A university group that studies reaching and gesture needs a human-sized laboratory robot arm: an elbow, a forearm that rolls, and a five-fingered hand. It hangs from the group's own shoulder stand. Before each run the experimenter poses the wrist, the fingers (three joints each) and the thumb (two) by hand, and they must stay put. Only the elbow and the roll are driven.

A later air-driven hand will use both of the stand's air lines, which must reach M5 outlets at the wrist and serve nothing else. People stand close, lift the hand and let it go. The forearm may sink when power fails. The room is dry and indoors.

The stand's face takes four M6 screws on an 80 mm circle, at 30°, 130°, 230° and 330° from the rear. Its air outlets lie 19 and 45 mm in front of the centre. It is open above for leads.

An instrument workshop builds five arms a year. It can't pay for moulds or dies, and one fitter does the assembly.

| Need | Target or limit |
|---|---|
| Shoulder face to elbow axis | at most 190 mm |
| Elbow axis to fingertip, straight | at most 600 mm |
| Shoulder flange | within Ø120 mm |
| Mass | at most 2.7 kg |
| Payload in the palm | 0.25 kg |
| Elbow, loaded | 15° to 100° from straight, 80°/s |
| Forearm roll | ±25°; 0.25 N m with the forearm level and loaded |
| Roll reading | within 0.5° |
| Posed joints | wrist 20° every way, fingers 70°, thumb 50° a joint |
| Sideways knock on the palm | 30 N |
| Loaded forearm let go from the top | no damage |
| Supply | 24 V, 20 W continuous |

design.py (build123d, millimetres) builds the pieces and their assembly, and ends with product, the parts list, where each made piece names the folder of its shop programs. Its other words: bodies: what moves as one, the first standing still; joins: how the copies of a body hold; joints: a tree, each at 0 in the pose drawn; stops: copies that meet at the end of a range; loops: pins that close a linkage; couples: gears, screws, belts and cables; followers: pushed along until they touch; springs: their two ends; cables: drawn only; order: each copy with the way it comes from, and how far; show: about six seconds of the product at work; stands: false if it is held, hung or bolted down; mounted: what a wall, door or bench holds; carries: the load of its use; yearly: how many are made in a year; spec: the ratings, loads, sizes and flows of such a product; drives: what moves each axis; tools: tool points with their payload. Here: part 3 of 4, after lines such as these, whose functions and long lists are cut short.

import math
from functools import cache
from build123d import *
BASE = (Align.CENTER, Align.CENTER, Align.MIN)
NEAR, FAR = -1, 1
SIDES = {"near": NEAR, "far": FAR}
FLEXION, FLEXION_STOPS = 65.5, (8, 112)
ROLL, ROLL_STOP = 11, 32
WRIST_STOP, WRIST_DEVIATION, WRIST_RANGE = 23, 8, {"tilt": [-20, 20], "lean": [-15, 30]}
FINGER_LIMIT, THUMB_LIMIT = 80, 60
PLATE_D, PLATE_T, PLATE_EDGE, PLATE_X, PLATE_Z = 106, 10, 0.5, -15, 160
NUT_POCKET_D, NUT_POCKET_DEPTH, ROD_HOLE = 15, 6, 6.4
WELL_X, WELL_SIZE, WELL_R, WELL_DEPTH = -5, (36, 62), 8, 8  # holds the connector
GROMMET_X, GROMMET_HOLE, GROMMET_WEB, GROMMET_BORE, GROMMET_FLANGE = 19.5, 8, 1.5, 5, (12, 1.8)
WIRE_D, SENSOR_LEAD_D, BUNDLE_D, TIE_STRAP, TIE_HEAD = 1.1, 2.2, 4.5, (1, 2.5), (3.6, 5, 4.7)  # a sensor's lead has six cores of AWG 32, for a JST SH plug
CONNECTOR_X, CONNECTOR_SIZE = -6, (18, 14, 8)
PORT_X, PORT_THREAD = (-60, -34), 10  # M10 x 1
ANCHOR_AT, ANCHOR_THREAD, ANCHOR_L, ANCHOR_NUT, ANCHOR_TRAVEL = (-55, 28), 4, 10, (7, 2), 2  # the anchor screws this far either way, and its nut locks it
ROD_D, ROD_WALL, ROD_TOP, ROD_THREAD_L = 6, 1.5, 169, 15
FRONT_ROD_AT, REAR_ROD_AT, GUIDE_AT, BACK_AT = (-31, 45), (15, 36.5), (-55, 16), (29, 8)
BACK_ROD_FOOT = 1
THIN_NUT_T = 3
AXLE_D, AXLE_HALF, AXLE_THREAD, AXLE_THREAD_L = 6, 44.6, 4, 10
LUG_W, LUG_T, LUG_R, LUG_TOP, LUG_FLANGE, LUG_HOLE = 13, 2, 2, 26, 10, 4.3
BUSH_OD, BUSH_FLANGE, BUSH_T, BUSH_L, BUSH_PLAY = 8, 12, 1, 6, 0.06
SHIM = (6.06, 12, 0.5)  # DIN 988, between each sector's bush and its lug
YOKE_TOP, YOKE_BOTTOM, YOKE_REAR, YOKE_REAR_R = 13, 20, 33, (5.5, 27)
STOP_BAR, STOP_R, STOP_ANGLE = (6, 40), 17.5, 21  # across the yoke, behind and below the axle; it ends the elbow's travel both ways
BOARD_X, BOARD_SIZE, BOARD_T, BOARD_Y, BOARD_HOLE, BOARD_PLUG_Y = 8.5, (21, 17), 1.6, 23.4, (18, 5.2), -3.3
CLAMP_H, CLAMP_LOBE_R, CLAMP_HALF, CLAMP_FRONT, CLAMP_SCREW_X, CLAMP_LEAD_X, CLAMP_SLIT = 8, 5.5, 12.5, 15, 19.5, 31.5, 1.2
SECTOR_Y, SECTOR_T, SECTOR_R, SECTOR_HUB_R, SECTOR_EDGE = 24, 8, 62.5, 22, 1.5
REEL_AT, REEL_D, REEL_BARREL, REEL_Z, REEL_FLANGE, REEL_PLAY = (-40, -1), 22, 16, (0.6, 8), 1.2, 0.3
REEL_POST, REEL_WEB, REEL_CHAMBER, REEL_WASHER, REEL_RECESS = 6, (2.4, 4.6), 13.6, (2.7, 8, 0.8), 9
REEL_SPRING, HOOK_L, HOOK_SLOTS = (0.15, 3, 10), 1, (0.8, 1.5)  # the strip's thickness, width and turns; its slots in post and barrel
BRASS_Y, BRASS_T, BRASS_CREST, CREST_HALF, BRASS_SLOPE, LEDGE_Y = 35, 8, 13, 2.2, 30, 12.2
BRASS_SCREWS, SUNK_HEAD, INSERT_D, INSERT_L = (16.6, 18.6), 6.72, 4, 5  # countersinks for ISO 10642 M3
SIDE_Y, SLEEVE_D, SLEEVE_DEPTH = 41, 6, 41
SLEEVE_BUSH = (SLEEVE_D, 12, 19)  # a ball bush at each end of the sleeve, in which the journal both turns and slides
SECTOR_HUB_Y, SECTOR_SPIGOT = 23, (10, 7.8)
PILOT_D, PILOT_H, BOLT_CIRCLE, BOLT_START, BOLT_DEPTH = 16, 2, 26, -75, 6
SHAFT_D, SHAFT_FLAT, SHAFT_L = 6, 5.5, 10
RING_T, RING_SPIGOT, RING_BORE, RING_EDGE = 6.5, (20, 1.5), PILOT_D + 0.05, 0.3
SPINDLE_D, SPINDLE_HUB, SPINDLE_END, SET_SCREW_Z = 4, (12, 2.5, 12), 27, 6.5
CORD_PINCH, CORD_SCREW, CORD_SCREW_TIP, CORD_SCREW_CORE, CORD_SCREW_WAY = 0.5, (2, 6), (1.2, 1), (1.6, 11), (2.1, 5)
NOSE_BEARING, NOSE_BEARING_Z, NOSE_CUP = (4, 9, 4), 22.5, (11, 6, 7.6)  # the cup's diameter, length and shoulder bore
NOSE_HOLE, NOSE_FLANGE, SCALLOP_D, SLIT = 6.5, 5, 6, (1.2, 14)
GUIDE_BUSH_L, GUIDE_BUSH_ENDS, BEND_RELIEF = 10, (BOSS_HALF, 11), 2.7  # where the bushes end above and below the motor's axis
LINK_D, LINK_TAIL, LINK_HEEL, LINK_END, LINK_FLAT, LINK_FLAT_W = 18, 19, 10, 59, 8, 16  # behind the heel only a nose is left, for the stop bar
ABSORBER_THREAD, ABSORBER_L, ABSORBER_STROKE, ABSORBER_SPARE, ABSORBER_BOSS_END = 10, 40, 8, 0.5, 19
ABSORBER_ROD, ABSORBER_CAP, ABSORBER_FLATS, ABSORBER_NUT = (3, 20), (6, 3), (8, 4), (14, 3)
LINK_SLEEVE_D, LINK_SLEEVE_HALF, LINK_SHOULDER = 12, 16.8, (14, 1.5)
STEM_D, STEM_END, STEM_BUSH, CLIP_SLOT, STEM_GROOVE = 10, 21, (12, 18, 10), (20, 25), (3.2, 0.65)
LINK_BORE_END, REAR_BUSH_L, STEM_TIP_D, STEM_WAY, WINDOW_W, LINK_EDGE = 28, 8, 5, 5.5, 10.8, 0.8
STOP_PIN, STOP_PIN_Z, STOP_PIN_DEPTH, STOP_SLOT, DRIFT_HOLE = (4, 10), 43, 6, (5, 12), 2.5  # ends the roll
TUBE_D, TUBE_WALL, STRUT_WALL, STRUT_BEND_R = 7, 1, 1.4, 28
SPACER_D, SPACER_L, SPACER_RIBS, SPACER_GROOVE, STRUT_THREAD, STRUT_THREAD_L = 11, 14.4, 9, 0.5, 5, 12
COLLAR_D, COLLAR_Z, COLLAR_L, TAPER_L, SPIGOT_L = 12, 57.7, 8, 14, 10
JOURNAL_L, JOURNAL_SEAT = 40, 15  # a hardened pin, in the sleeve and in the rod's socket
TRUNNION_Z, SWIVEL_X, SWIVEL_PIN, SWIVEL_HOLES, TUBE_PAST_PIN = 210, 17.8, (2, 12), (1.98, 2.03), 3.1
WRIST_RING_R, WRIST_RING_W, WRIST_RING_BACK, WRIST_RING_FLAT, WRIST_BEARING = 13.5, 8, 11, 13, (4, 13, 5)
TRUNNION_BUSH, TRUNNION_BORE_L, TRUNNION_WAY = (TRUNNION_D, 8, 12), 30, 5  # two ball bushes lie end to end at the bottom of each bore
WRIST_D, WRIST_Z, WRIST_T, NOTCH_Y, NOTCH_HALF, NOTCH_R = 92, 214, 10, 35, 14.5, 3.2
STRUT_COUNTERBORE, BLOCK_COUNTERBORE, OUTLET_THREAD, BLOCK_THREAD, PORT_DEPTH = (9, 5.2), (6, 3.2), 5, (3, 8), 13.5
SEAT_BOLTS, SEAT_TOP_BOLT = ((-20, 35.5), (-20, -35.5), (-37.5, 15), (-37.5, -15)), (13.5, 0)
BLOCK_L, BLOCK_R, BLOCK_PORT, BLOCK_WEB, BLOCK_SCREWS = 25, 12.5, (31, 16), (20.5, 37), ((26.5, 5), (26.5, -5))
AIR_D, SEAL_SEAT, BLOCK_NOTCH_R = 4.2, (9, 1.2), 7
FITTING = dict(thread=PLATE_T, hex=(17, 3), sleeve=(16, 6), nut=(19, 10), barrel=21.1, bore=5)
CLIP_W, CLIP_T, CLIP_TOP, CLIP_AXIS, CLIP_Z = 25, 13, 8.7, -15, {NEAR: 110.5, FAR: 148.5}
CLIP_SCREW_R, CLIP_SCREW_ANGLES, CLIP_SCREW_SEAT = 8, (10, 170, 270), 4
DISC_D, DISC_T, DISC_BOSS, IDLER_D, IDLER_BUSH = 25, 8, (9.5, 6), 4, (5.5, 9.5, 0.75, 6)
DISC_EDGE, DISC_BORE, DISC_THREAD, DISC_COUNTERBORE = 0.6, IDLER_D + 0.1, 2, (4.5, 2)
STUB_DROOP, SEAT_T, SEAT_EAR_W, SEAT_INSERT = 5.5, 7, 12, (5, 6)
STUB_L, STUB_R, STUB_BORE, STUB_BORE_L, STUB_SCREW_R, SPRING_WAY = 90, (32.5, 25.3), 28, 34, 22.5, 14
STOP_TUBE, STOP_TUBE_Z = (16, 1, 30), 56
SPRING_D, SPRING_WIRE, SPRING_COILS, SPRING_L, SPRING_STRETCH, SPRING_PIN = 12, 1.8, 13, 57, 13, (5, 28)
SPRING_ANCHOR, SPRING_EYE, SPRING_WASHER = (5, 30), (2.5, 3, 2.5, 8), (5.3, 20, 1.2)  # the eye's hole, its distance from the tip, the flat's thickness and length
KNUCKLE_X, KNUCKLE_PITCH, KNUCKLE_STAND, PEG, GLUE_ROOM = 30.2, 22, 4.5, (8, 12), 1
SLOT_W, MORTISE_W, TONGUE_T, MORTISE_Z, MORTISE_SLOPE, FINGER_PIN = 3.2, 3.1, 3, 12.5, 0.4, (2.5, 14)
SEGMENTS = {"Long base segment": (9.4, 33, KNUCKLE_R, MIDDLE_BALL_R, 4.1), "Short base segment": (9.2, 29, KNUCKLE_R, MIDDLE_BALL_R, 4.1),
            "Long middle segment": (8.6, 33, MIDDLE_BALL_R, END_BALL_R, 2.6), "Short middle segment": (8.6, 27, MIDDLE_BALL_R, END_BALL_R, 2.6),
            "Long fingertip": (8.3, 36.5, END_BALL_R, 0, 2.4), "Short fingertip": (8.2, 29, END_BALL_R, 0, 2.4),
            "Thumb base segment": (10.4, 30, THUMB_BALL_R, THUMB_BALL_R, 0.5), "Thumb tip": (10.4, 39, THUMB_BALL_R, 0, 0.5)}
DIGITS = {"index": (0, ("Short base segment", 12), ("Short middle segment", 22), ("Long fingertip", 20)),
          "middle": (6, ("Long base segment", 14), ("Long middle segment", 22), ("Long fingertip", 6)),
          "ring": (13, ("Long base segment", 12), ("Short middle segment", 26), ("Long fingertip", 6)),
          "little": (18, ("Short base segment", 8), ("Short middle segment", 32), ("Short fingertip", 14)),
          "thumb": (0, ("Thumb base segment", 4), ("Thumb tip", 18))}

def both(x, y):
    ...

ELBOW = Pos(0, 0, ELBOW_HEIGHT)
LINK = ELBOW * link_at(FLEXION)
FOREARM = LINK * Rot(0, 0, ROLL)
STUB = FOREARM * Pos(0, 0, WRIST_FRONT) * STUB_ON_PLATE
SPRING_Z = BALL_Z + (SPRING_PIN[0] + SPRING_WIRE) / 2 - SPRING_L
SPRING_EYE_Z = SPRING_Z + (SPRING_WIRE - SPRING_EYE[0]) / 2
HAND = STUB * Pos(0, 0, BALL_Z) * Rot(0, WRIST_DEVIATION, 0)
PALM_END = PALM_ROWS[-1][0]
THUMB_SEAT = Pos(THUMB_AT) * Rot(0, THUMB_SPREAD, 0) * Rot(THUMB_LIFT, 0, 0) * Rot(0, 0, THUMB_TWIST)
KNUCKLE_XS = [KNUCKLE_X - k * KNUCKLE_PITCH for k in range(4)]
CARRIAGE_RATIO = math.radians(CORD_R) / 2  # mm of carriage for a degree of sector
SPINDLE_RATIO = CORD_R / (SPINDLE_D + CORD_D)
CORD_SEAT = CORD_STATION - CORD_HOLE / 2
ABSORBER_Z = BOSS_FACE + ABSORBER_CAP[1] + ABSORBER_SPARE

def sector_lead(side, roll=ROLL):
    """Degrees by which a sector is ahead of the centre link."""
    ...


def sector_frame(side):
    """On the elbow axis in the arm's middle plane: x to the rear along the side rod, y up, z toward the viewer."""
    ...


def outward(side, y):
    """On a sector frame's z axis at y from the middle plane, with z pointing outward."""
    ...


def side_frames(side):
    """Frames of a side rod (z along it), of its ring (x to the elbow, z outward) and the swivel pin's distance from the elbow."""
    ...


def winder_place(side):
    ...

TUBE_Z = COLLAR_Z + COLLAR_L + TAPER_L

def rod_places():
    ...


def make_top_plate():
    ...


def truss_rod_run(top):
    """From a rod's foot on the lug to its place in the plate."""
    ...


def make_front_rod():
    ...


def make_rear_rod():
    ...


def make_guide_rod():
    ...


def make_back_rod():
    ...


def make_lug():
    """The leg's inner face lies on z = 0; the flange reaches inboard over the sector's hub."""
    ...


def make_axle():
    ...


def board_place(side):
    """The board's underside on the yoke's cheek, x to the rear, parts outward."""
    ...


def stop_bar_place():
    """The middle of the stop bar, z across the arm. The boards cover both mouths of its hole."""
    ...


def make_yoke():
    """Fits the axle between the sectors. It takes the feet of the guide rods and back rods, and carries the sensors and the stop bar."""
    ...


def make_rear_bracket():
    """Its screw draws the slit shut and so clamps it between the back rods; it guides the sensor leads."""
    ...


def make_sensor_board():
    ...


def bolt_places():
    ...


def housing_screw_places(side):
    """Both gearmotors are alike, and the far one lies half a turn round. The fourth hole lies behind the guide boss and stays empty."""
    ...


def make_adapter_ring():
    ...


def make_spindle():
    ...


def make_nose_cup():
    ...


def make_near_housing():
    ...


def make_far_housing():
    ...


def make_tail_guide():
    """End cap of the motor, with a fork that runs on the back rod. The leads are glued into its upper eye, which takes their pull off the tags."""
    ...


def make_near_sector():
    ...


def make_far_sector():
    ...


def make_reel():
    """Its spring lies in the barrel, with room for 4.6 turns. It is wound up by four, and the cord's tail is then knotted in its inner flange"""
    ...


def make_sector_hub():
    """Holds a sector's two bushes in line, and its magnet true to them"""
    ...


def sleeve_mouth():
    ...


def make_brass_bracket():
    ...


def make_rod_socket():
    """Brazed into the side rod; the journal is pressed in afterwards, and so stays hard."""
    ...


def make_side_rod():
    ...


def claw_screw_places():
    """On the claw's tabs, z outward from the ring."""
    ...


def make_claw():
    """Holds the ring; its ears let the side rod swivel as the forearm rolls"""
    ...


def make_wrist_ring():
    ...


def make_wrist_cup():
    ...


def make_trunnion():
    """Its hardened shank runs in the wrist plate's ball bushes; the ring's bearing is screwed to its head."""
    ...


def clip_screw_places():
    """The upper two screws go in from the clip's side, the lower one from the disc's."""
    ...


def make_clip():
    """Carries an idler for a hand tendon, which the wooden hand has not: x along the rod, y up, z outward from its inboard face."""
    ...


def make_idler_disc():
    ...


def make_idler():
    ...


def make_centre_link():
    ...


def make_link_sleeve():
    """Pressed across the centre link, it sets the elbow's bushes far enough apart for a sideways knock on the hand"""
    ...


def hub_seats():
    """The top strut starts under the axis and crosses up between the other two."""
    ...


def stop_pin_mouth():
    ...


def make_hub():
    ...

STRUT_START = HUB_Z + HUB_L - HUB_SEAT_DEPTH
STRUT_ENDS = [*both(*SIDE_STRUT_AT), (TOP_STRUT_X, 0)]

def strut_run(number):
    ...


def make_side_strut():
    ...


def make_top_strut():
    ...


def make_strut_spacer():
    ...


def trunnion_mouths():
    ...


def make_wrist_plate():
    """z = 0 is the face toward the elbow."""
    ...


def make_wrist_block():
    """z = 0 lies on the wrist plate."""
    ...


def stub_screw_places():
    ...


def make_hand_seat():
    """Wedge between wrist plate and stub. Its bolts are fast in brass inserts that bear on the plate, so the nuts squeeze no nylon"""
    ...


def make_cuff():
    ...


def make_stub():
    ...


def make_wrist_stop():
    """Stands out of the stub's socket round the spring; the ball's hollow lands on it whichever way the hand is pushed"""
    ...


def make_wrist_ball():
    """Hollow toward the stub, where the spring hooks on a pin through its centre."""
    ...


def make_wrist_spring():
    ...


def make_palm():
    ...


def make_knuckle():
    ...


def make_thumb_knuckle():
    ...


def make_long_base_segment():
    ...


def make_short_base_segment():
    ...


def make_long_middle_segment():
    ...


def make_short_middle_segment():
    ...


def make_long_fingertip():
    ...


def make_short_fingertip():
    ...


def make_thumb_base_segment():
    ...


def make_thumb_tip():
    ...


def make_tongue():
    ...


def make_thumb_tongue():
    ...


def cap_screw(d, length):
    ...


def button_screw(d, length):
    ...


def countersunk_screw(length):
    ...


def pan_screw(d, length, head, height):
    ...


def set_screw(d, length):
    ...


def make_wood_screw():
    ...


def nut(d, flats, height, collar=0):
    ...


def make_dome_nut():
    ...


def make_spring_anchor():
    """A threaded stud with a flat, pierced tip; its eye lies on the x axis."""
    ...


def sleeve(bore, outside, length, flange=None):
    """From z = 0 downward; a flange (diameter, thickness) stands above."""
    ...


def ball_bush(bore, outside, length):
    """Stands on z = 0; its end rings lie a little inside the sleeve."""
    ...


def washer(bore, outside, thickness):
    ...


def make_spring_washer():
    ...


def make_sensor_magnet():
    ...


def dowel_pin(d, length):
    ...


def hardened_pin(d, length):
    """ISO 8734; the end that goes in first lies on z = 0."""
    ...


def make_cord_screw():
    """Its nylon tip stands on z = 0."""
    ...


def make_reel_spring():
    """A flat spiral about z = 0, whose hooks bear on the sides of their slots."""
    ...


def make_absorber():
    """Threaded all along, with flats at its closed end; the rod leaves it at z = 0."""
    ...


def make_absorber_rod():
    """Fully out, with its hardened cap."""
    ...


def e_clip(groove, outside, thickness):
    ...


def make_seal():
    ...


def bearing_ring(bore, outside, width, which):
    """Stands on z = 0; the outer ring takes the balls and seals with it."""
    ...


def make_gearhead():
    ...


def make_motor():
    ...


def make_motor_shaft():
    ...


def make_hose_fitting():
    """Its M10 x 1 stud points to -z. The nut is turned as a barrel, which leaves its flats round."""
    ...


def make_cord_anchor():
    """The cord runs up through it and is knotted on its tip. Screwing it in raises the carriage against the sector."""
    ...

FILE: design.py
def make_grommet():
    """The plate's web lies from z = 0 upward."""
    diameter, thickness = GROMMET_FLANGE
    with BuildPart() as piece:
        with Locations((0, 0, -thickness / 2), (0, 0, GROMMET_WEB + thickness / 2)):
            Cylinder(diameter / 2, thickness)
        fillet(piece.edges().group_by(Axis.Z)[0] + piece.edges().group_by(Axis.Z)[-1], 0.4 * thickness)
        Cylinder(GROMMET_HOLE / 2, GROMMET_WEB, align=BASE)
        Hole(GROMMET_BORE / 2)
    return piece.part


def make_lead_tie():
    """Lies on the grommet and keeps the leads from being pulled down."""
    with BuildPart() as piece:
        with Locations((0, 0, TIE_HEAD[2] / 2)):
            Cylinder(BUNDLE_D / 2 + TIE_STRAP[0], TIE_STRAP[1])
            with Locations((-(BUNDLE_D + TIE_HEAD[0]) / 2, 0)):
                Box(*TIE_HEAD)
        Hole(BUNDLE_D / 2)
    return piece.part


def make_connector():
    length, width, height = CONNECTOR_SIZE
    with BuildPart() as piece:
        Box(length, width, height, align=BASE)
        with BuildSketch(Plane.XY.offset(height)):
            with GridLocations(3, 3, 3, 4):
                Rectangle(2.5, 2.5)
            with Locations((-5.5, 0)):
                Rectangle(1.2, 3)  # key
        extrude(amount=-2.5, mode=Mode.SUBTRACT)
        Cylinder(1.5, 5, align=BASE, mode=Mode.SUBTRACT)
    return piece.part


# ---------------------------------------------------------------- places

FLIP = Rot(180, 0, 0)
PLATE = ELBOW * Pos(0, 0, PLATE_Z)
WRIST_PLATE = FOREARM * Pos(0, 0, WRIST_Z)
SECTORS = {side: sector_frame(side) for side in SIDES.values()}
WINDERS = {side: winder_place(side) for side in SIDES.values()}
SIDE_RODS = {side: side_frames(side)[0] for side in SIDES.values()}
RINGS = {side: side_frames(side)[1] for side in SIDES.values()}
BRASSES = {side: SECTORS[side] * outward(side, BRASS_Y) for side in SIDES.values()}
CLIPS = {side: SIDE_RODS[side] * Plane((CLIP_AXIS, -side * CLIP_T / 2, CLIP_Z[side]), x_dir=(0, 0, side), z_dir=(0, side, 0)).location for side in SIDES.values()}
MOTORS = {NEAR: WINDERS[NEAR], FAR: WINDERS[FAR] * Rot(0, 0, 180)}
REELS = {side: SECTORS[side] * Pos(*REEL_AT) * outward(side, SECTOR_Y) for side in SIDES.values()}
REEL_SPRINGS = {side: SECTORS[side] * Pos(*REEL_AT, -side * (SECTOR_Y + (REEL_WEB[1] + REEL_Z[1]) / 2)) for side in SIDES.values()}
ABSORBER = LINK * Pos(-STOP_R, 0, ABSORBER_Z)
ANCHOR_OUT = ANCHOR_NUT[1] + ANCHOR_TRAVEL
LUGS = {side: ELBOW * Plane((0, side * AXLE_HALF, 0), x_dir=(-side, 0, 0), z_dir=(0, side, 0)).location for side in SIDES.values()}
ACROSS = Rot(-90, 0, 0)  # z along +y

BRACKET_SCREW = ELBOW * Pos(CLAMP_SCREW_X, 0, YOKE_TOP + CLAMP_H / 2)


def truss_rod_place(top, side):
    foot, run = truss_rod_run(top)
    return ELBOW * Pos(foot.X, side * foot.Y, LUG_TOP) * Rot(0, 0, math.degrees(math.atan2(side * run.Y, run.X)))


def strut_place(number):
    run = strut_run(number)
    return FOREARM * Pos(*hub_seats()[number], STRUT_START) * Rot(0, 0, math.degrees(math.atan2(run.Y, run.X)))


def guide_bush_places(side):
    x, y = GUIDE_AT
    height = WINDERS[side].position.Z
    return [Pos(x, side * y, height) * turn * Pos(0, 0, end) for turn, end in zip((Rot(), FLIP), GUIDE_BUSH_ENDS)]


def hinges():
    """Each finger hinge: its name, the piece with the ball, the frames before and after the bend, the segment and its bend."""
    found, count = [], {}

    def copy(name):
        count[name] = count.get(name, 0) + 1
        return f"{name}-{count[name]}"

    for number, (digit, (twist, *chain)) in enumerate(DIGITS.items()):
        thumb = digit == "thumb"
        frame = HAND * (THUMB_SEAT if thumb else Pos(KNUCKLE_XS[number], 0, PALM_END + KNUCKLE_STAND) * Rot(0, 0, twist))
        carrier, on = copy("Thumb knuckle" if thumb else "Knuckle"), "hand"
        for k, (piece, bend) in enumerate(chain, 1):
            found.append(dict(name=f"{digit} {k}", digit=digit, first=k == 1, on=on, carrier=carrier, before=frame, after=frame * Rot(bend, 0, 0), piece=piece, bend=bend,
                              segment=copy(piece), tongue=copy("Thumb tongue" if thumb else "Tongue"), pin=copy("Finger pin"), limit=THUMB_LIMIT if thumb else FINGER_LIMIT))
            frame, carrier, on = found[-1]["after"] * Pos(0, 0, SEGMENTS[piece][1]), found[-1]["segment"], found[-1]["name"]
    return found


HINGES = hinges()
IN_SLOT = Plane.YZ.offset(-TONGUE_T / 2).location


def segments(name, piece):
    return [hinge["after"] * piece for hinge in HINGES if hinge["piece"] == name]


if __name__ == "__main__":
    pair = (NEAR, FAR)
    front_rod, rear_rod, guide_rod, back_rod, lug, rod_nut = make_front_rod(), make_rear_rod(), make_guide_rod(), make_back_rod(), make_lug(), nut(6, 10, THIN_NUT_T)
    pivot_screw, ring_screw, board, tapping_screw = button_screw(4, 8), button_screw(4, 10), make_sensor_board(), pan_screw(2.2, 6.5, 4.2, 1.8)
    fitting, anchor, gearhead, motor, motor_shaft = make_hose_fitting(), make_cord_anchor(), make_gearhead(), make_motor(), make_motor_shaft()
    adapter_ring, spindle, tail_guide, housing_screw = make_adapter_ring(), make_spindle(), make_tail_guide(), cap_screw(3, 16)
    spindle_screw, clip_screw, outlet_plug = set_screw(3, 3), set_screw(3, 5), set_screw(OUTLET_THREAD, 6)
    shim, sector_hub, sleeve_bush, nose_cup, wrist_cup = washer(*SHIM), make_sector_hub(), ball_bush(*SLEEVE_BUSH), make_nose_cup(), make_wrist_cup()
    guide_bush, trunnion_bush = sleeve(ROD_D + BUSH_PLAY, BUSH_OD, GUIDE_BUSH_L), ball_bush(*TRUNNION_BUSH)
    anchor_nut, cord_screw, journal = nut(ANCHOR_THREAD, *ANCHOR_NUT), make_cord_screw(), hardened_pin(SLEEVE_D, JOURNAL_L + JOURNAL_SEAT)
    reel, reel_spring, reel_washer = make_reel(), make_reel_spring(), washer(*REEL_WASHER)
    nose_outer, nose_inner = bearing_ring(*NOSE_BEARING, "outer"), bearing_ring(*NOSE_BEARING, "inner")
    wrist_outer, wrist_inner = bearing_ring(*WRIST_BEARING, "outer"), bearing_ring(*WRIST_BEARING, "inner")
    brass, insert, brass_screw = make_brass_bracket(), sleeve(3, INSERT_D, INSERT_L), countersunk_screw(12)
    elbow_bush, magnet = sleeve(AXLE_D + 0.03, BUSH_OD, BUSH_L, (BUSH_FLANGE, BUSH_T)), make_sensor_magnet()
    rod_socket, side_rod, claw, wrist_ring, trunnion = make_rod_socket(), make_side_rod(), make_claw(), make_wrist_ring(), make_trunnion()
    swivel_pin, disc_screw, face_screw = dowel_pin(*SWIVEL_PIN), cap_screw(2, 12), pan_screw(2.2, 13, 4.2, 1.8)
    clip, disc, idler, circlip = make_clip(), make_idler_disc(), make_idler(), e_clip(3.2, 7, 0.6)
    idler_bush = sleeve(IDLER_D + 0.02, IDLER_BUSH[0], IDLER_BUSH[3], IDLER_BUSH[1:3])
    side_strut, spacer, strut_screw, block_screw, seal = make_side_strut(), make_strut_spacer(), cap_screw(5, 25), cap_screw(3, 12), make_seal()
    seat_insert, seat_bolt, dome_nut, wood_screw = sleeve(4, *SEAT_INSERT), button_screw(4, 20), make_dome_nut(), make_wood_screw()
    finger_knuckle, finger_tongue, thumb_tongue, finger_pin = make_knuckle(), make_tongue(), make_thumb_tongue(), dowel_pin(*FINGER_PIN)
    brass_screw_places = list(GridLocations(*BRASS_SCREWS, 2, 2))
    assembly = Compound(children=[
        PLATE * make_top_plate(),  # Top plate-1
        *[truss_rod_place(FRONT_ROD_AT, side) * front_rod for side in pair],  # Front rod
        *[truss_rod_place(REAR_ROD_AT, side) * rear_rod for side in pair],  # Rear rod
        *[ELBOW * Pos(x, y, ROD_TOP) * FLIP * guide_rod for x, y in both(*GUIDE_AT)],  # Guide rod
        *[ELBOW * Pos(x, y, BACK_ROD_FOOT) * back_rod for x, y in both(*BACK_AT)],  # Back rod
        *[PLATE * Pos(x, y, z) * rod_nut for z in (-THIN_NUT_T, PLATE_T - NUT_POCKET_DEPTH) for x, y in rod_places()],  # Rod nut
        *[LUGS[side] * lug for side in pair],  # Lug
        *[LUGS[side] * Pos(0, 0, LUG_T) * pivot_screw for side in pair],  # Pivot screw
        *[LUGS[side] * FLIP * shim for side in pair],  # Shim ring
        ELBOW * ACROSS * make_axle(),  # Axle-1
        ELBOW * make_yoke(),  # Yoke-1
        ELBOW * stop_bar_place() * Pos(0, 0, -STOP_BAR[1] / 2) * hardened_pin(*STOP_BAR),  # Stop bar-1
        *[ELBOW * board_place(side) * board for side in pair],  # Sensor board
        *[ELBOW * board_place(side) * Pos(*BOARD_HOLE, BOARD_T) * tapping_screw for side in pair],  # Board screw
        ELBOW * Pos(0, 0, YOKE_TOP) * make_rear_bracket(),  # Rear bracket-1
        BRACKET_SCREW * ACROSS * Pos(0, 0, CLAMP_HALF) * cap_screw(3, 30),  # Bracket screw-1
        BRACKET_SCREW * Rot(90, 0, 0) * Pos(0, 0, CLAMP_HALF) * nut(3, 5.5, 2.4, 1.6),  # Bracket nut-1
        *[PLATE * Pos(x, 0, 0) * FLIP * fitting for x in PORT_X],  # Hose fitting
        *[WRIST_PLATE * Pos(x, y, -BLOCK_L) * FLIP * fitting for x, y in both(*BLOCK_PORT)],  # Hose fitting
        *[PLATE * Pos(x, y, -ANCHOR_OUT) * FLIP * anchor for x, y in both(*ANCHOR_AT)],  # Cord anchor
        *[PLATE * Pos(x, y, 0) * FLIP * anchor_nut for x, y in both(*ANCHOR_AT)],  # Anchor nut
        PLATE * Pos(GROMMET_X, 0, 0) * make_grommet(),  # Grommet-1
        PLATE * Pos(GROMMET_X, 0, GROMMET_WEB + GROMMET_FLANGE[1]) * make_lead_tie(),  # Lead tie-1
        PLATE * Pos(CONNECTOR_X, 0, PLATE_T - WELL_DEPTH) * make_connector(),  # Connector-1
        PLATE * Pos(CONNECTOR_X, 0, 0) * FLIP * button_screw(3, 6),  # Connector screw-1
        *[MOTORS[side] * gearhead for side in pair],  # Gearhead
        *[MOTORS[side] * motor for side in pair],  # Motor
        *[WINDERS[side] * motor_shaft for side in pair],  # Motor shaft
        *[MOTORS[side] * tail_guide for side in pair],  # Tail guide
        *[MOTORS[side] * adapter_ring for side in pair],  # Adapter ring
        *[WINDERS[side] * spindle for side in pair],  # Spindle
        *[WINDERS[side] * Pos(SHAFT_FLAT, 0, SET_SCREW_Z) * Rot(0, 90, 0) * spindle_screw for side in pair],  # Spindle screw
        *[WINDERS[side] * Pos(0, 0, CORD_SEAT + CORD_PINCH) * cord_screw for side in pair],  # Cord screw
        WINDERS[NEAR] * make_near_housing(),  # Near housing-1
        WINDERS[FAR] * make_far_housing(),  # Far housing-1
        *[WINDERS[side] * Pos(x, y, RING_T + NOSE_FLANGE) * housing_screw for side in pair for x, y in housing_screw_places(side)],  # Housing screw
        *[place * guide_bush for side in pair for place in guide_bush_places(side)],  # Guide bush
        *[WINDERS[side] * Pos(0, 0, NOSE_BEARING_Z + NOSE_BEARING[2]) * nose_cup for side in pair],  # Nose cup
        *[WINDERS[side] * Pos(0, 0, NOSE_BEARING_Z) * nose_outer for side in pair],  # Nose bearing outer
        *[WINDERS[side] * Pos(0, 0, NOSE_BEARING_Z) * nose_inner for side in pair],  # Nose bearing inner
        SECTORS[NEAR] * Pos(0, 0, SECTOR_Y) * make_near_sector(),  # Near sector-1
        SECTORS[FAR] * Pos(0, 0, -SECTOR_Y) * make_far_sector(),  # Far sector-1
        *[REELS[side] * reel for side in pair],  # Reel
        *[REEL_SPRINGS[side] * reel_spring for side in pair],  # Reel spring
        *[REELS[side] * Pos(0, 0, REEL_WEB[0] - REEL_PLAY) * FLIP * reel_washer for side in pair],  # Reel washer
        *[REELS[side] * Pos(0, 0, REEL_WEB[0] - REEL_PLAY - REEL_WASHER[2]) * FLIP * tapping_screw for side in pair],  # Reel screw
        *[BRASSES[side] * brass for side in pair],  # Brass bracket
        *[BRASSES[side] * sector_hub for side in pair],  # Sector hub
        *[BRASSES[side] * sleeve_mouth() * Pos(0, 0, -z) * sleeve_bush for side in pair for z in (SLEEVE_DEPTH, SLEEVE_BUSH[2])],  # Sleeve bush
        *[BRASSES[side] * place * insert for side in pair for place in brass_screw_places],  # Insert
        *[BRASSES[side] * place * Pos(0, 0, BRASS_T) * brass_screw for side in pair for place in brass_screw_places],  # Brass screw
        *[BRASSES[side] * Pos(0, 0, BRASS_T) * elbow_bush for side in pair],  # Elbow bush
        *[SECTORS[side] * outward(side, SECTOR_HUB_Y) * FLIP * elbow_bush for side in pair],  # Elbow bush
        *[LINK * Rot(-90 * side, 0, 0) * Pos(0, 0, LINK_SLEEVE_HALF) * elbow_bush for side in pair],  # Elbow bush
        *[SECTORS[side] * outward(side, SECTOR_HUB_Y) * magnet for side in pair],  # Sensor magnet
        *[SIDE_RODS[side] * Pos(0, 0, COLLAR_Z) * rod_socket for side in pair],  # Rod socket
        *[SIDE_RODS[side] * Pos(0, 0, COLLAR_Z + JOURNAL_SEAT) * FLIP * journal for side in pair],  # Journal
        *[SIDE_RODS[side] * Pos(0, 0, TUBE_Z) * side_rod for side in pair],  # Side rod
        *[CLIPS[side] * clip for side in pair],  # Clip
        *[SIDE_RODS[side] * Pos(CLIP_TOP, 0, CLIP_Z[side]) * Rot(0, 90, 0) * insert for side in pair],  # Insert
        *[SIDE_RODS[side] * Pos(TUBE_D / 2 + 5, 0, CLIP_Z[side]) * Rot(0, 90, 0) * clip_screw for side in pair],  # Clip screw
        *[CLIPS[side] * disc for side in pair],  # Idler disc
        *[CLIPS[side] * Pos(x, y, CLIP_SCREW_SEAT) * disc_screw for side in pair for x, y in clip_screw_places()[:2]],  # Disc screw
        *[CLIPS[side] * Pos(*clip_screw_places()[2], DISC_COUNTERBORE[1] - DISC_T) * FLIP * face_screw for side in pair],  # Disc face screw
        *[CLIPS[side] * Pos(0, 0, DISC_BOSS[1]) * idler_bush for side in pair],  # Idler bush
        *[CLIPS[side] * idler for side in pair],  # Idler
        *[CLIPS[side] * Pos(0, 0, -DISC_T - 0.72) * circlip for side in pair],  # Idler clip
        *[RINGS[side] * claw for side in pair],  # Claw
        *[RINGS[side] * Pos(SWIVEL_X, -SWIVEL_PIN[1] / 2, 0) * ACROSS * swivel_pin for side in pair],  # Swivel pin
        *[RINGS[side] * wrist_ring for side in pair],  # Wrist ring
        *[RINGS[side] * place * tapping_screw for side in pair for place in claw_screw_places()],  # Claw screw
        *[RINGS[side] * FLIP * Pos(0, 0, WRIST_BEARING[2] / 2) * wrist_cup for side in pair],  # Wrist cup
        *[RINGS[side] * Pos(0, 0, -WRIST_BEARING[2] / 2) * wrist_outer for side in pair],  # Wrist bearing outer
        *[RINGS[side] * Pos(0, 0, -WRIST_BEARING[2] / 2) * wrist_inner for side in pair],  # Wrist bearing inner
        *[RINGS[side] * Pos(0, 0, -WRIST_BEARING[2] / 2) * trunnion for side in pair],  # Trunnion
        *[RINGS[side] * Pos(0, 0, WRIST_BEARING[2] / 2) * ring_screw for side in pair],  # Ring screw
        LINK * make_centre_link(),  # Centre link-1
        ABSORBER * make_absorber(),  # Absorber-1
        ABSORBER * make_absorber_rod(),  # Absorber rod-1
        LINK * Pos(-STOP_R, 0, ABSORBER_BOSS_END) * Rot(0, 0, 30) * nut(ABSORBER_THREAD, *ABSORBER_NUT),  # Absorber nut-1
        LINK * ACROSS * make_link_sleeve(),  # Link sleeve-1
        LINK * Pos(0, 0, LINK_END) * sleeve(STEM_D + 0.02, STEM_BUSH[0], STEM_BUSH[2], (STEM_BUSH[1], BUSH_T)),  # Front stem bush-1
        LINK * Pos(0, 0, LINK_BORE_END + REAR_BUSH_L) * sleeve(STEM_D + 0.02, STEM_BUSH[0], REAR_BUSH_L),  # Rear stem bush-1
        FOREARM * make_hub(),  # Hub-1
        FOREARM * Pos(0, 0, CLIP_SLOT[1] - 0.72) * Rot(0, 0, -ROLL) * circlip,  # Stem clip-1
        FOREARM * stop_pin_mouth() * Pos(0, 0, -STOP_PIN_DEPTH) * dowel_pin(*STOP_PIN),  # Stop pin-1
        *[strut_place(number) * side_strut for number in (0, 1)],  # Side strut
        strut_place(2) * make_top_strut(),  # Top strut-1
        *[WRIST_PLATE * Pos(x, y, -SPACER_L) * spacer for x, y in STRUT_ENDS],  # Strut spacer
        *[WRIST_PLATE * Pos(x, y, WRIST_T - STRUT_COUNTERBORE[1]) * strut_screw for x, y in STRUT_ENDS[:2]],  # Side strut screw
        WRIST_PLATE * Pos(*STRUT_ENDS[2], WRIST_T - STRUT_COUNTERBORE[1]) * strut_screw,  # Top strut screw-1
        WRIST_PLATE * make_wrist_plate(),  # Wrist plate-1
        *[WRIST_PLATE * place * Pos(0, 0, z - TRUNNION_BORE_L) * trunnion_bush for place in trunnion_mouths() for z in (0, TRUNNION_BUSH[2])],  # Trunnion bush
        WRIST_PLATE * FLIP * make_wrist_block(),  # Wrist block-1
        *[WRIST_PLATE * Pos(x, y, WRIST_T - BLOCK_COUNTERBORE[1]) * block_screw for x, y in BLOCK_SCREWS],  # Block screw
        *[WRIST_PLATE * Pos(x, y, -SEAL_SEAT[1] / 2) * seal for x, y in both(*BLOCK_PORT)],  # Seal
        *[WRIST_PLATE * Pos(x, y, WRIST_T) * outlet_plug for x, y in both(*BLOCK_PORT)],  # Outlet plug
        WRIST_PLATE * Pos(0, 0, WRIST_T) * make_hand_seat(),  # Hand seat-1
        *[WRIST_PLATE * Pos(x, y, WRIST_T + SEAT_INSERT[1]) * seat_insert for x, y in (*SEAT_BOLTS, SEAT_TOP_BOLT)],  # Seat insert
        *[WRIST_PLATE * Pos(x, y, WRIST_T + SEAT_INSERT[1]) * seat_bolt for x, y in (*SEAT_BOLTS, SEAT_TOP_BOLT)],  # Seat bolt
        *[WRIST_PLATE * Pos(x, y, 0) * FLIP * dome_nut for x, y in (*SEAT_BOLTS, SEAT_TOP_BOLT)],  # Dome nut
        STUB * make_stub(),  # Stub-1
        *[STUB * Pos(x, y, -3.5) * FLIP * wood_screw for x, y in stub_screw_places()],  # Stub screw
        FOREARM * make_cuff(),  # Cuff-1
        STUB * Pos(0, 0, STOP_TUBE_Z) * make_wrist_stop(),  # Wrist stop-1
        STUB * Pos(0, 0, SPRING_EYE_Z) * Rot(0, 0, 90) * make_spring_anchor(),  # Spring anchor-1
        STUB * Pos(0, 0, STUB_BORE_L + SPRING_WASHER[2]) * FLIP * make_spring_washer(),  # Spring washer-1
        STUB * Pos(0, 0, STUB_BORE_L + SPRING_WASHER[2]) * nut(5, 8, 2.7),  # Spring stop nut-1
        STUB * Pos(0, 0, STUB_BORE_L) * FLIP * nut(5, 8, 4.7),  # Spring nut-1
        HAND * Pos(0, -SPRING_PIN[1] / 2, 0) * ACROSS * dowel_pin(*SPRING_PIN),  # Spring pin-1
        STUB * Pos(0, 0, SPRING_Z) * make_wrist_spring(),  # Wrist spring-1
        HAND * make_wrist_ball(),  # Wrist ball-1
        HAND * make_palm(),  # Palm-1
        *[hinge["before"] * finger_knuckle for hinge in HINGES if hinge["carrier"].startswith("Knuckle")],  # Knuckle
        HAND * THUMB_SEAT * make_thumb_knuckle(),  # Thumb knuckle-1
        *segments("Long base segment", make_long_base_segment()),  # Long base segment
        *segments("Short base segment", make_short_base_segment()),  # Short base segment
        *segments("Long middle segment", make_long_middle_segment()),  # Long middle segment
        *segments("Short middle segment", make_short_middle_segment()),  # Short middle segment
        *segments("Long fingertip", make_long_fingertip()),  # Long fingertip
        *segments("Short fingertip", make_short_fingertip()),  # Short fingertip
        *segments("Thumb base segment", make_thumb_base_segment()),  # Thumb base segment
        *segments("Thumb tip", make_thumb_tip()),  # Thumb tip
        *[hinge["after"] * IN_SLOT * finger_tongue for hinge in HINGES if hinge["digit"] != "thumb"],  # Tongue
        *[hinge["after"] * IN_SLOT * thumb_tongue for hinge in HINGES if hinge["digit"] == "thumb"],  # Thumb tongue
        *[hinge["before"] * Rot(0, 90, 0) * Pos(0, 0, -FINGER_PIN[1] / 2) * finger_pin for hinge in HINGES],  # Finger pin
    ])


# ---------------------------------------------------------------- the product

def at(frame, x=0, y=0, z=0):
    return [round(v, 4) for v in (frame * Pos(x, y, z)).position]


def way(frame, x=0, y=0, z=1):
    return [round(v, 6) for v in ((frame * Pos(x, y, z)).position - frame.position).normalized()]


def copies(name, *numbers):
    return [f"{name}-{n}" for n in numbers]


def share(name, side, count=1):
    """The copies of a piece that lie on one side: the near ones come first."""
    first = 1 if side == NEAR else count + 1
    return copies(name, *range(first, first + count))


def one(name, side):
    return share(name, side)[0]


def handed(name, side):
    return f"{'Near' if side == NEAR else 'Far'} {name}-1"


def elbow_bush_of(place, side):
    return f"Elbow bush-{2 * ('brass', 'sector', 'link').index(place) + (1 if side == NEAR else 2)}"


def put(names, direction=None, travel=20):
    step = {"put": [names] if isinstance(names, str) else names}
    return step | ({"from": list(direction), "travel": travel} if direction else {})


def group(name, *steps):
    return {"group": name, "steps": list(steps)}


def cable(d, finish, *spots):
    """spots: (body, place) or (body, place, direction); a direction left out follows the neighbours."""
    through = []
    for k, (body, place, *given) in enumerate(spots):
        heading = Vector(given[0]) if given else Vector(spots[min(k + 1, len(spots) - 1)][1]) - Vector(spots[max(k - 1, 0)][1])
        through.append([body, list(place), [round(v, 4) for v in heading.normalized()]])
    return {"d": d, "finish": finish, "through": through}


def made(material, finish, *names):
    return {name: {"folder": name.lower().replace(" ", "_"), "material": material, "finish": finish} for name in names}


def bush(name, grams):
    return {"bought": name, "material": "filled pa6 with solid lubricant", "finish": "dark grey plastic", "grams": grams}


def ground(name, grams, material="bearing steel"):
    return {"bought": name, "material": material, "finish": "ground steel", "grams": grams}


def tapped(d, pitch, start, end, male=False):
    return {"male": male, "d": d, "pitch": pitch, "from": list(start), "to": list(end)}


UP, DOWN = (0, 0, 1), (0, 0, -1)
GEAR_MOTOR = "planetary gear motor 32 mm, 24 V 0.4 A, 25:1, 200 rpm, 0.24 N m"
SHOCK_ABSORBER = "hydraulic shock absorber M10 x 1, stroke 8, 10 J, for 0.08 to 0.3 m/s, return spring 3 to 6 N"
MOTOR_RPM, MOTOR_TORQUE, MOTOR_PEAK, CORD_EFFICIENCY = 200, 0.24, 0.3, 0.9  # at the gearhead's shaft; the peak is at the drivers' limit of 0.5 A
PAYLOAD, KNOCK, TOOL_POINT = 0.25, 30, at(HAND, 0, -15, 50)  # kg and N on the palm
EMPTY_MOMENT, LOADED_MOMENT = 2.6, 3.5  # N m of the level forearm about the elbow
ROLL_LOSS = 0.05  # N m: friction takes 0.02 in the middle, and 0.15 at 30 degrees, where the side rods' lever gives 0.1 more
SECTOR_GEARING, ROLL_LEVER = SPINDLE_RATIO * CORD_EFFICIENCY, SIDE_Y / TRUNNION_Z

PIECES = {
    **made("aluminium 6061-T6", "aluminium", "Top plate", "Wrist plate", "Adapter ring", "Nose cup"),
    **made("aluminium 6061-T6", "black anodised aluminium", "Centre link", "Wrist cup"),
    **made("aluminium 6061-T6", "#6c6e6c anodised aluminium", "Wrist block"),
    **made("stainless steel 304", "#858584 stainless steel", "Front rod", "Rear rod", "Guide rod", "Back rod", "Lug", "Side rod", "Side strut", "Top strut", "Hub", "Rod socket"),
    **made("stainless steel 420", "stainless steel", "Axle"),
    **made("stainless steel 303", "stainless steel", "Spindle", "Idler", "Strut spacer"),
    **made("case-hardening steel 16MnCr5", "blackened steel", "Trunnion"),
    **made("brass C360", "brass", "Brass bracket"),
    **made("brass C360", "#858584 nickel", "Claw"),
    **made("PA12", "#e4e3da plastic", "Yoke", "Rear bracket", "Near housing", "Far housing", "Near sector", "Far sector", "Wrist ring", "Clip", "Hand seat"),
    **made("PA12", "black plastic", "Tail guide"),
    **made("acetal (POM)", "black plastic", "Idler disc", "Reel"),
    **made("cherry", "#c69566 cherry", "Stub", "Wrist ball", "Palm", "Knuckle", "Thumb knuckle", *SEGMENTS),
    **made("plywood", "#c69566 plywood", "Tongue", "Thumb tongue"),
    **made("spring steel", "steel", "Wrist spring"),
    **made("FR4", "black plastic", "Sensor board"),
    **made("aluminium 6061-T6", "aluminium", "Sector hub", "Link sleeve", "Wrist stop"),
    "Gearhead": {"bought": GEAR_MOTOR, "material": "steel and acetal", "finish": "black paint", "grams": 70,
                 "threads": [tapped(3, 0.5, (x, y, 0), (x, y, -BOLT_DEPTH)) for x, y in bolt_places()]},
    "Motor": {"bought": GEAR_MOTOR, "material": "zinc steel", "finish": "zinc steel", "grams": 105},
    "Motor shaft": {"bought": GEAR_MOTOR, "material": "steel C45", "finish": "steel", "grams": 4},
    "Hose fitting": {"bought": "compression fitting M10 x 1 with captive sealing ring, for braided hose 13", "material": "brass", "finish": "nickel", "grams": 24,
                     "threads": [tapped(PORT_THREAD, 1, (0, 0, 0), (0, 0, -FITTING["thread"]), True)]},
    "Cord anchor": {"bought": "vented hexagon screw M4x10", "material": "stainless steel", "finish": "stainless steel", "grams": 1.7,
                    "threads": [tapped(ANCHOR_THREAD, 0.7, (0, 0, 0), (0, 0, -ANCHOR_L), True)]},

    "Cord screw": {"bought": "set screw with nylon tip M2 x 6, socket 0.9", "material": "steel, 45H", "finish": "black steel", "grams": 0.1,
                   "threads": [tapped(CORD_SCREW[0], 0.4, (0, 0, CORD_SCREW_TIP[1]), (0, 0, CORD_SCREW[1]), True)]},
    "Reel spring": {"bought": "power spring 0.15 x 3 x 310 with hooks, 15 N mm at 4 turns", "material": "stainless spring steel 301", "finish": "stainless steel", "grams": 1.1, "flexible": True},
    "Reel washer": {"bought": "large washer DIN 9021 M2.5, 8 x 0.8, zinc steel", "material": "mild steel", "finish": "zinc steel", "grams": 0.28},
    "Absorber": {"bought": SHOCK_ABSORBER, "material": "steel", "finish": "blackened steel", "grams": 18,
                 "threads": [tapped(ABSORBER_THREAD, 1, (0, 0, 0), (0, 0, ABSORBER_L - ABSORBER_FLATS[1]), True)]},
    "Absorber rod": ground(SHOCK_ABSORBER, 1.8, "hardened steel, 60 HRC"),
    "Absorber nut": {"bought": "thin panel nut M10x1, hexagon 14, 3 thick, brass", "material": "brass", "finish": "nickel", "grams": 2.51,
                     "threads": [tapped(ABSORBER_THREAD, 1, (0, 0, 0), (0, 0, ABSORBER_NUT[1]))]},
    "Stop bar": ground("hardened dowel pin 6 m6 x 40, steel, ISO 8734", 8.88, "hardened steel, 60 HRC"),
    "Journal": ground("hardened dowel pin 6 m6 x 55, steel, ISO 8734", 12.2, "hardened steel, 60 HRC"),
    "Sleeve bush": ground("rotary stroke ball bush 6 x 12 x 19, stroke 14, 230 N static", 8),
    "Trunnion bush": ground("linear ball bush 4 x 8 x 12, standard, 88 N", 2),
    "Grommet": {"bought": "rubber grommet for an 8 mm hole, 8 x 5, 1.5 mm panel", "material": "rubber", "finish": "black rubber", "grams": 0.5, "flexible": True},
    "Lead tie": {"bought": "black nylon tie, 2.5 wide, cut flush", "material": "pa66", "finish": "black plastic", "grams": 0.3},
    "Connector": {"bought": "keyed socket, 12 poles at 3 mm, 5 A, with M3 foot", "material": "PA6", "finish": "black plastic", "grams": 3,
                  "threads": [tapped(3, 0.5, (0, 0, 0), (0, 0, 5))]},
    "Cuff": {"bought": "self-adhesive rubber tape, 38 wide, 0.8 m", "material": "rubber EPDM", "finish": "#1c1c1c rubber", "grams": 26},
    "Shim ring": {"bought": "shim ring 6 x 12 x 0.5, steel, DIN 988", "material": "steel strip, cold rolled", "finish": "steel", "grams": 0.33},
    "Spring anchor": {"bought": "spring anchor M5 x 30 with a flat eye, hole 2.5", "material": "steel C45", "finish": "zinc steel", "grams": 3.6,
                      "threads": [tapped(5, 0.8, (0, 0, SPRING_EYE[1] - SPRING_EYE[3]), (0, 0, SPRING_EYE[1] - SPRING_ANCHOR[1]), True)]},
    "Spring washer": {"bought": "large or penny washer M5, 20 x 1.2, zinc steel", "material": "mild steel", "finish": "zinc steel", "grams": 2.75},
    "Sensor magnet": {"bought": "ring magnet 15 x 10 x 5, magnetised across, neodymium", "material": "neodymium magnet", "finish": "nickel", "grams": 3.68},
    "Elbow bush": bush("flanged plain bush 6 x 8 x 6, flange 12, plastic", 0.3), "Idler bush": bush("flanged plain bush 4 x 5.5 x 6, flange 9.5, plastic", 0.15),
    "Front stem bush": bush("flanged plain bush 10 x 12 x 10, flange 18, plastic", 0.7), "Rear stem bush": bush("plain bush 10 x 12 x 8, plastic", 0.4),
    "Guide bush": bush("plain bush 6 x 8 x 10, plastic", 0.3),
    "Idler clip": {"bought": "DIN6799 3.2", "finish": "blackened steel"},
    "Wrist bearing outer": {"bought": "BEARING 624", "finish": "#55534e steel"},
    **{name: {"bought": standard} | ({"finish": "zinc steel"} if name.endswith(("screw", "nut", "bolt")) else {}) for name, standard in {
        "Connector screw": "ISO7380 M3x6", "Rod nut": "ISO4035 M6", "Pivot screw": "ISO7380 M4x8", "Ring screw": "ISO7380 M4x10", "Board screw": "TAPPING 2.2x6.5", "Bracket screw": "ISO4762 M3x30",
        "Bracket nut": "ISO10511 M3", "Spindle screw": "ISO4026 M3x3", "Housing screw": "ISO4762 M3x16", "Nose bearing outer": "BEARING 684",
        "Nose bearing inner": "BEARING 684", "Wrist bearing inner": "BEARING 624", "Outlet plug": "ISO4026 M5x6", "Anchor nut": "ISO4035 M4", "Reel screw": "TAPPING 2.2x6.5",
        "Insert": "INSERT M3x5", "Brass screw": "ISO10642 M3x12", "Clip screw": "ISO4026 M3x5", "Disc screw": "ISO4762 M2x12", "Disc face screw": "TAPPING 2.2x13",
        "Stop pin": "ISO2338 4x10", "Swivel pin": "ISO2338 2x12", "Claw screw": "TAPPING 2.2x6.5", "Stem clip": "DIN6799 3.2", "Side strut screw": "ISO4762 M5x25",
        "Top strut screw": "ISO4762 M5x25", "Block screw": "ISO4762 M3x12", "Seal": "ORING 6x1.5", "Seat insert": "INSERT M4x6", "Seat bolt": "ISO7380 M4x20", "Dome nut": "DIN1587 M4",
        "Stub screw": "WOOD 4x30", "Spring pin": "ISO2338 5x28", "Spring stop nut": "ISO4035 M5", "Spring nut": "ISO4032 M5", "Finger pin": "ISO2338 2.5x14"}.items()},
}

BODIES = {
    "upper arm": ["Top plate-1"],
    "centre link": ["Centre link-1", "Link sleeve-1", "Front stem bush-1", "Rear stem bush-1", *copies("Elbow bush", 5, 6), "Absorber-1", "Absorber nut-1"],
    "absorber rod": ["Absorber rod-1"],
    "forearm": ["Hub-1", "Stem clip-1", "Stop pin-1", "Top strut-1", "Top strut screw-1", "Wrist plate-1", "Wrist block-1", "Hand seat-1", "Stub-1", "Cuff-1",
                "Wrist stop-1", "Spring anchor-1", "Spring washer-1", "Spring stop nut-1", "Spring nut-1", "Wrist spring-1",
                *[copy for name in ("Side strut", "Side strut screw", "Block screw", "Seal", "Outlet plug") for copy in copies(name, 1, 2)],
                *[copy for name in ("Seat insert", "Seat bolt", "Dome nut") for copy in copies(name, *range(1, 6))],
                *copies("Trunnion bush", 1, 2, 3, 4), *copies("Hose fitting", 3, 4), *copies("Strut spacer", 1, 2, 3), *copies("Stub screw", 1, 2, 3)],
    "hand": ["Wrist ball-1", "Spring pin-1", "Palm-1", "Thumb knuckle-1", *copies("Knuckle", 1, 2, 3, 4)],
}
# The elbow and the roll are listed from stop to stop; the controller keeps 2 degrees off each stop.
ELBOW_ENDS, ROLL_ENDS = [end - FLEXION for end in FLEXION_STOPS], [-ROLL_STOP - ROLL, ROLL_STOP - ROLL]
JOINTS = [
    {"name": "elbow", "type": "hinge", "on": "upper arm", "moves": "centre link", "at": at(ELBOW), "axis": [0, 1, 0], "range": ELBOW_ENDS},
    {"name": "roll", "type": "hinge", "on": "centre link", "moves": "forearm", "at": at(LINK, z=LINK_END - 5), "axis": way(LINK), "range": ROLL_ENDS},
    {"name": "absorber", "type": "slide", "on": "centre link", "moves": "absorber rod", "at": at(ABSORBER), "axis": way(LINK), "range": [0, ABSORBER_STROKE]},
    {"name": "wrist", "type": "ball", "on": "forearm", "moves": "hand", "at": at(HAND), "axis": way(HAND), "range": WRIST_RANGE, "holds_by": ["Wrist ball-1", "Stub-1"]},
]
STOPS = [*({"joint": "elbow", "at": end, "between": ["Centre link-1", "Stop bar-1"]} for end in ELBOW_ENDS),
         *({"joint": "roll", "at": end, "between": ["Stop pin-1", "Centre link-1"]} for end in ROLL_ENDS)]
# The rod nuts (3 N m), the dome nuts and their bolts, the spring's nuts, and the pivot, ring, housing, spindle, cord and strut screws are set with thread locker;
# the outlet plugs with thread sealant. A comb in the balls' slots holds the knuckles at their twists while their glue sets.
JOINS = [
    ["Link sleeve-1", "Centre link-1", "press"], ["Front stem bush-1", "Centre link-1", "press"], ["Rear stem bush-1", "Centre link-1", "press"], ["Stop pin-1", "Hub-1", "press"],
    ["Stop bar-1", "Yoke-1", "glue"], ["Top strut-1", "Hub-1", "solder"], ["Cuff-1", "Stub-1", "glue"], ["Cuff-1", "Wrist plate-1", "glue"], ["Wrist stop-1", "Stub-1", "glue"],
    ["Spring washer-1", "Stub-1", "glue"],
    ["Spring pin-1", "Wrist ball-1", "glue"], ["Wrist ball-1", "Palm-1", "glue"], *([copy, "Hand seat-1", "press"] for copy in copies("Seat insert", *range(1, 6))),
]
SPRINGS = [{"copy": "Wrist spring-1", "from": ["forearm", at(STUB, z=SPRING_EYE_Z)], "to": ["hand", at(HAND)]}]
LOOPS, COUPLES, CABLES = [], [], []
WINDER_STEPS, SIDE_STEPS, BOARD_STEPS, FRAME_STEPS = [], [], [], []

for word, side in SIDES.items():
    sector, carriage, rotor, rod, ring, pin, roller, take_up = (f"{word} {part}" for part in ("sector", "carriage", "spindle", "rod", "ring", "trunnion", "idler", "reel"))
    housing_copy, sector_copy, out, inward = handed("housing", side), handed("sector", side), (0, side, 0), (0, -side, 0)
    clip_insert = f"Insert-{9 if side == NEAR else 10}"
    winder, nose, tail = WINDERS[side], way(WINDERS[side]), way(WINDERS[side], z=-1)
    BODIES |= {
        sector: [sector_copy, *(one(name, side) for name in ("Brass bracket", "Sector hub", "Sensor magnet", "Reel spring", "Reel washer", "Reel screw")),
                 elbow_bush_of("brass", side), elbow_bush_of("sector", side), *share("Sleeve bush", side, 2), *share("Insert", side, 4), *share("Brass screw", side, 4)],
        take_up: [one("Reel", side)],
        carriage: [housing_copy, *(one(name, side) for name in ("Gearhead", "Motor", "Tail guide", "Adapter ring", "Nose cup", "Nose bearing outer")),
                   *share("Housing screw", side, 3), *share("Guide bush", side, 2)],
        rotor: [one(name, side) for name in ("Motor shaft", "Spindle", "Spindle screw", "Cord screw", "Nose bearing inner")],
        rod: [*(one(name, side) for name in ("Rod socket", "Journal", "Side rod", "Clip", "Clip screw", "Idler disc", "Idler bush", "Disc face screw")), *share("Disc screw", side, 2), clip_insert],
        ring: [*(one(name, side) for name in ("Claw", "Swivel pin", "Wrist ring", "Wrist cup", "Wrist bearing outer")), *share("Claw screw", side, 2)],
        pin: [one(name, side) for name in ("Trunnion", "Wrist bearing inner", "Ring screw")],
        roller: [one("Idler", side), one("Idler clip", side)],
    }
    lead = sector_lead(NEAR, ROLL_STOP)  # at full roll a sector goes this much further than the elbow
    sector_range = [math.floor(ELBOW_ENDS[0] - lead - sector_lead(side)), math.ceil(ELBOW_ENDS[1] + lead - sector_lead(side))]
    JOINTS += [
        {"name": sector, "type": "hinge", "on": "upper arm", "moves": sector, "at": at(ELBOW, y=side * (BRASS_Y + 5)), "axis": [0, 1, 0], "range": sector_range},
        {"name": rod, "type": "turn-slide", "on": sector, "moves": rod, "at": at(SIDE_RODS[side], z=40), "axis": way(SIDE_RODS[side]),
         "range": {"slide": [-0.7, 2], "turn": ROLL_ENDS}},
        {"name": ring, "type": "hinge", "on": rod, "moves": ring, "at": at(RINGS[side], SWIVEL_X), "axis": way(RINGS[side], 0, 1, 0), "range": [-3, 1]},
        {"name": pin, "type": "slide", "on": "forearm", "moves": pin, "at": at(RINGS[side], z=-15), "axis": way(RINGS[side]), "range": [-1, 6]},
        {"name": carriage, "type": "slide", "on": "upper arm", "moves": carriage, "at": [GUIDE_AT[0], side * GUIDE_AT[1], at(winder)[2]], "axis": UP,
         "range": [round(end * CARRIAGE_RATIO, 1) for end in sector_range]},
        {"name": rotor, "type": "hinge", "on": carriage, "moves": rotor, "at": at(winder), "axis": nose},
        {"name": roller, "type": "hinge", "on": rod, "moves": roller, "at": at(CLIPS[side], z=3), "axis": way(CLIPS[side])},
        {"name": take_up, "type": "hinge", "on": sector, "moves": take_up, "at": at(REELS[side], z=sum(REEL_WEB) / 2), "axis": way(REEL_SPRINGS[side])},
    ]
    SPRINGS.append({"copy": one("Reel spring", side), "from": [sector, at(REEL_SPRINGS[side], (REEL_POST - HOOK_L) / 2, HOOK_SLOTS[0] / 2)],
                    "to": [take_up, at(REEL_SPRINGS[side], (REEL_CHAMBER + HOOK_L) / 2, -HOOK_SLOTS[1] / 2)]})
    LOOPS += [{"between": [ring, pin], "at": at(RINGS[side], z=face), "axis": way(RINGS[side])} for face in (-2, 2)]
    COUPLES += [{"follows": carriage, "drive": sector, "ratio": CARRIAGE_RATIO, "cable": True},
                {"follows": rotor, "drive": sector, "ratio": side * SPINDLE_RATIO, "cable": True}]
    JOINS += [
        *([one(name, side), one("Lug", side), "weld"] for name in ("Front rod", "Rear rod")),
        *([one(name, side), "Yoke-1", "glue"] for name in ("Guide rod", "Back rod")),
        *([copy, housing_copy, "press"] for copy in share("Guide bush", side, 2)), [one("Nose cup", side), housing_copy, "glue"],
        *([copy, sector_copy, "press"] for copy in share("Insert", side, 4)), [clip_insert, one("Clip", side), "press"],
        *([elbow_bush_of(place, side), one("Sector hub", side), "press"] for place in ("brass", "sector")), [elbow_bush_of("link", side), "Link sleeve-1", "press"],
        *([copy, one("Brass bracket", side), "glue"] for copy in share("Sleeve bush", side, 2)),
        *([copy, "Wrist plate-1", "glue"] for copy in share("Trunnion bush", side, 2)),
        ["Rear bracket-1", one("Back rod", side), "clamp"], [one("Side strut", side), "Hub-1", "solder"],
        *([one(a, side), one(b, side), how] for a, b, how in (
            ("Tail guide", "Motor", "glue"), ("Nose bearing outer", "Nose cup", "glue"), ("Nose bearing inner", "Spindle", "press"), ("Side rod", "Rod socket", "solder"), ("Idler bush", "Idler disc", "press"),
            ("Sector hub", "Brass bracket", "press"), ("Journal", "Rod socket", "press"),
            ("Sensor magnet", "Sector hub", "glue"), ("Swivel pin", "Claw", "press"), ("Wrist cup", "Wrist ring", "glue"), ("Wrist bearing outer", "Wrist cup", "glue"))),
    ]
    # The nose cup rides on the spindle as the housing goes over it, so its epoxy sets with the bearing in line.
    WINDER_STEPS += [
        group(f"{word} cup", put(one("Nose cup", side)), put([one("Nose bearing outer", side), one("Nose bearing inner", side)], tail)),
        group(f"{word} nose", put(housing_copy), put(share("Guide bush", side, 2)[0], UP), put(share("Guide bush", side, 2)[1], DOWN)),
        group(f"{word} winder", put([one(name, side) for name in ("Gearhead", "Motor", "Motor shaft")]), put(one("Tail guide", side), tail),
              put(one("Spindle", side), nose), put(one("Spindle screw", side), UP, 8), put(one("Adapter ring", side), nose, 35),
              put(f"@{word} cup", nose), put(f"@{word} nose", nose, 35), put(share("Housing screw", side, 3), nose, 30), put(one("Cord screw", side), nose, 30)),
        put(f"@{word} winder", UP, 130),
    ]
    clip_out, ring_out, along = way(CLIPS[side]), way(RINGS[side]), way(SIDE_RODS[side])
    SIDE_STEPS += [
        group(f"{word} idler", put(one("Idler disc", side)), put(one("Idler bush", side), clip_out), put(one("Idler", side), clip_out, 30),
              put(one("Idler clip", side), way(CLIPS[side], -1, 0, 0), 10)),
        group(f"{word} clip", put(one("Clip", side)), put(clip_insert, way(CLIPS[side], 0, 1, 0)),
              put(f"@{word} idler", way(CLIPS[side], z=-1)), put(share("Disc screw", side, 2), clip_out, 25), put(one("Disc face screw", side), way(CLIPS[side], z=-1))),
        group(f"{word} trunnion", put(one("Wrist cup", side)), put([one("Wrist bearing outer", side), one("Wrist bearing inner", side)], ring_out),
              put(one("Trunnion", side), way(RINGS[side], z=-1)), put(one("Ring screw", side), ring_out)),
        group(f"{word} ring", put(one("Wrist ring", side)), put(f"@{word} trunnion", ring_out, 40), put(one("Claw", side), way(RINGS[side], 1, 0, 0)),
              *(put(copy, way(RINGS[side] * place), 10) for copy, place in zip(share("Claw screw", side, 2), claw_screw_places()))),
        group(f"{word} rod", put(one("Rod socket", side)), put(one("Side rod", side), along), put(one("Journal", side), way(SIDE_RODS[side], z=-1)), put(f"@{word} clip", along, 110),
              put(one("Clip screw", side), way(SIDE_RODS[side], 1, 0, 0), 10), put(f"@{word} ring", along), put(one("Swivel pin", side), way(SIDE_RODS[side], 1, 0, 0))),
        group(f"{word} bracket", put(one("Brass bracket", side)), *(put(copy, along, SLEEVE_DEPTH + 5) for copy in share("Sleeve bush", side, 2)),
              put(one("Sector hub", side), inward), put(one("Sensor magnet", side), inward), put(elbow_bush_of("sector", side), inward), put(elbow_bush_of("brass", side), out)),
        group(f"{word} reel", put(one("Reel", side)), put(one("Reel spring", side), out, 10)),
        group(f"{word} side", put(sector_copy), put(share("Insert", side, 4), out), put(f"@{word} bracket", out, 25), put(share("Brass screw", side, 4), out),
              put(f"@{word} reel", inward), put(one("Reel washer", side), inward), put(one("Reel screw", side), inward),
              put(f"@{word} rod", along, JOURNAL_L + 10)),
        put(f"@{word} side", ring_out, 60),
    ]
    BOARD_STEPS += [put(one("Sensor board", side), (1, 0, 0), 30), put(one("Board screw", side), out, 30)]
    FRAME_STEPS += [
        group(f"{word} frame", put(one("Lug", side)), put([one("Front rod", side), one("Rear rod", side)], UP)),
        put(one("Shim ring", side), out), put(f"@{word} frame", out, 40), put(one("Pivot screw", side), out),
    ]

for hinge in HINGES:
    BODIES[hinge["name"]] = [hinge["segment"], hinge["tongue"]]
    BODIES[hinge["on"]].append(hinge["pin"])
    ends = [-hinge["bend"], hinge["limit"] - hinge["bend"]]
    JOINTS.append({"name": hinge["name"], "type": "hinge", "on": hinge["on"], "moves": hinge["name"], "at": at(hinge["before"]), "axis": way(hinge["before"], 1, 0, 0),
                   "range": ends, "holds_by": [hinge["pin"], hinge["tongue"]], **({"after": {"thumb 1": 50, "thumb 2": 30}} if hinge["digit"] == "index" else {})})
    STOPS += [{"joint": hinge["name"], "at": end, "between": [hinge["tongue"], hinge["carrier"]]} for end in ends]
    JOINS += [[hinge["tongue"], hinge["segment"], "glue"], [hinge["pin"], hinge["carrier"], "press"], *([[hinge["carrier"], "Palm-1", "glue"]] if hinge["first"] else [])]


def digit_steps(digit):
    chain = [hinge for hinge in HINGES if hinge["digit"] == digit]
    steps = [put(chain[0]["carrier"])]
    for hinge in chain:
        steps += [put(hinge["tongue"], way(hinge["after"])), put(hinge["pin"], way(hinge["before"], 1, 0, 0), 25), put(hinge["segment"], way(hinge["after"]))]
    return [group(digit, *steps), put(f"@{digit}", way(chain[0]["before"]), 15)]
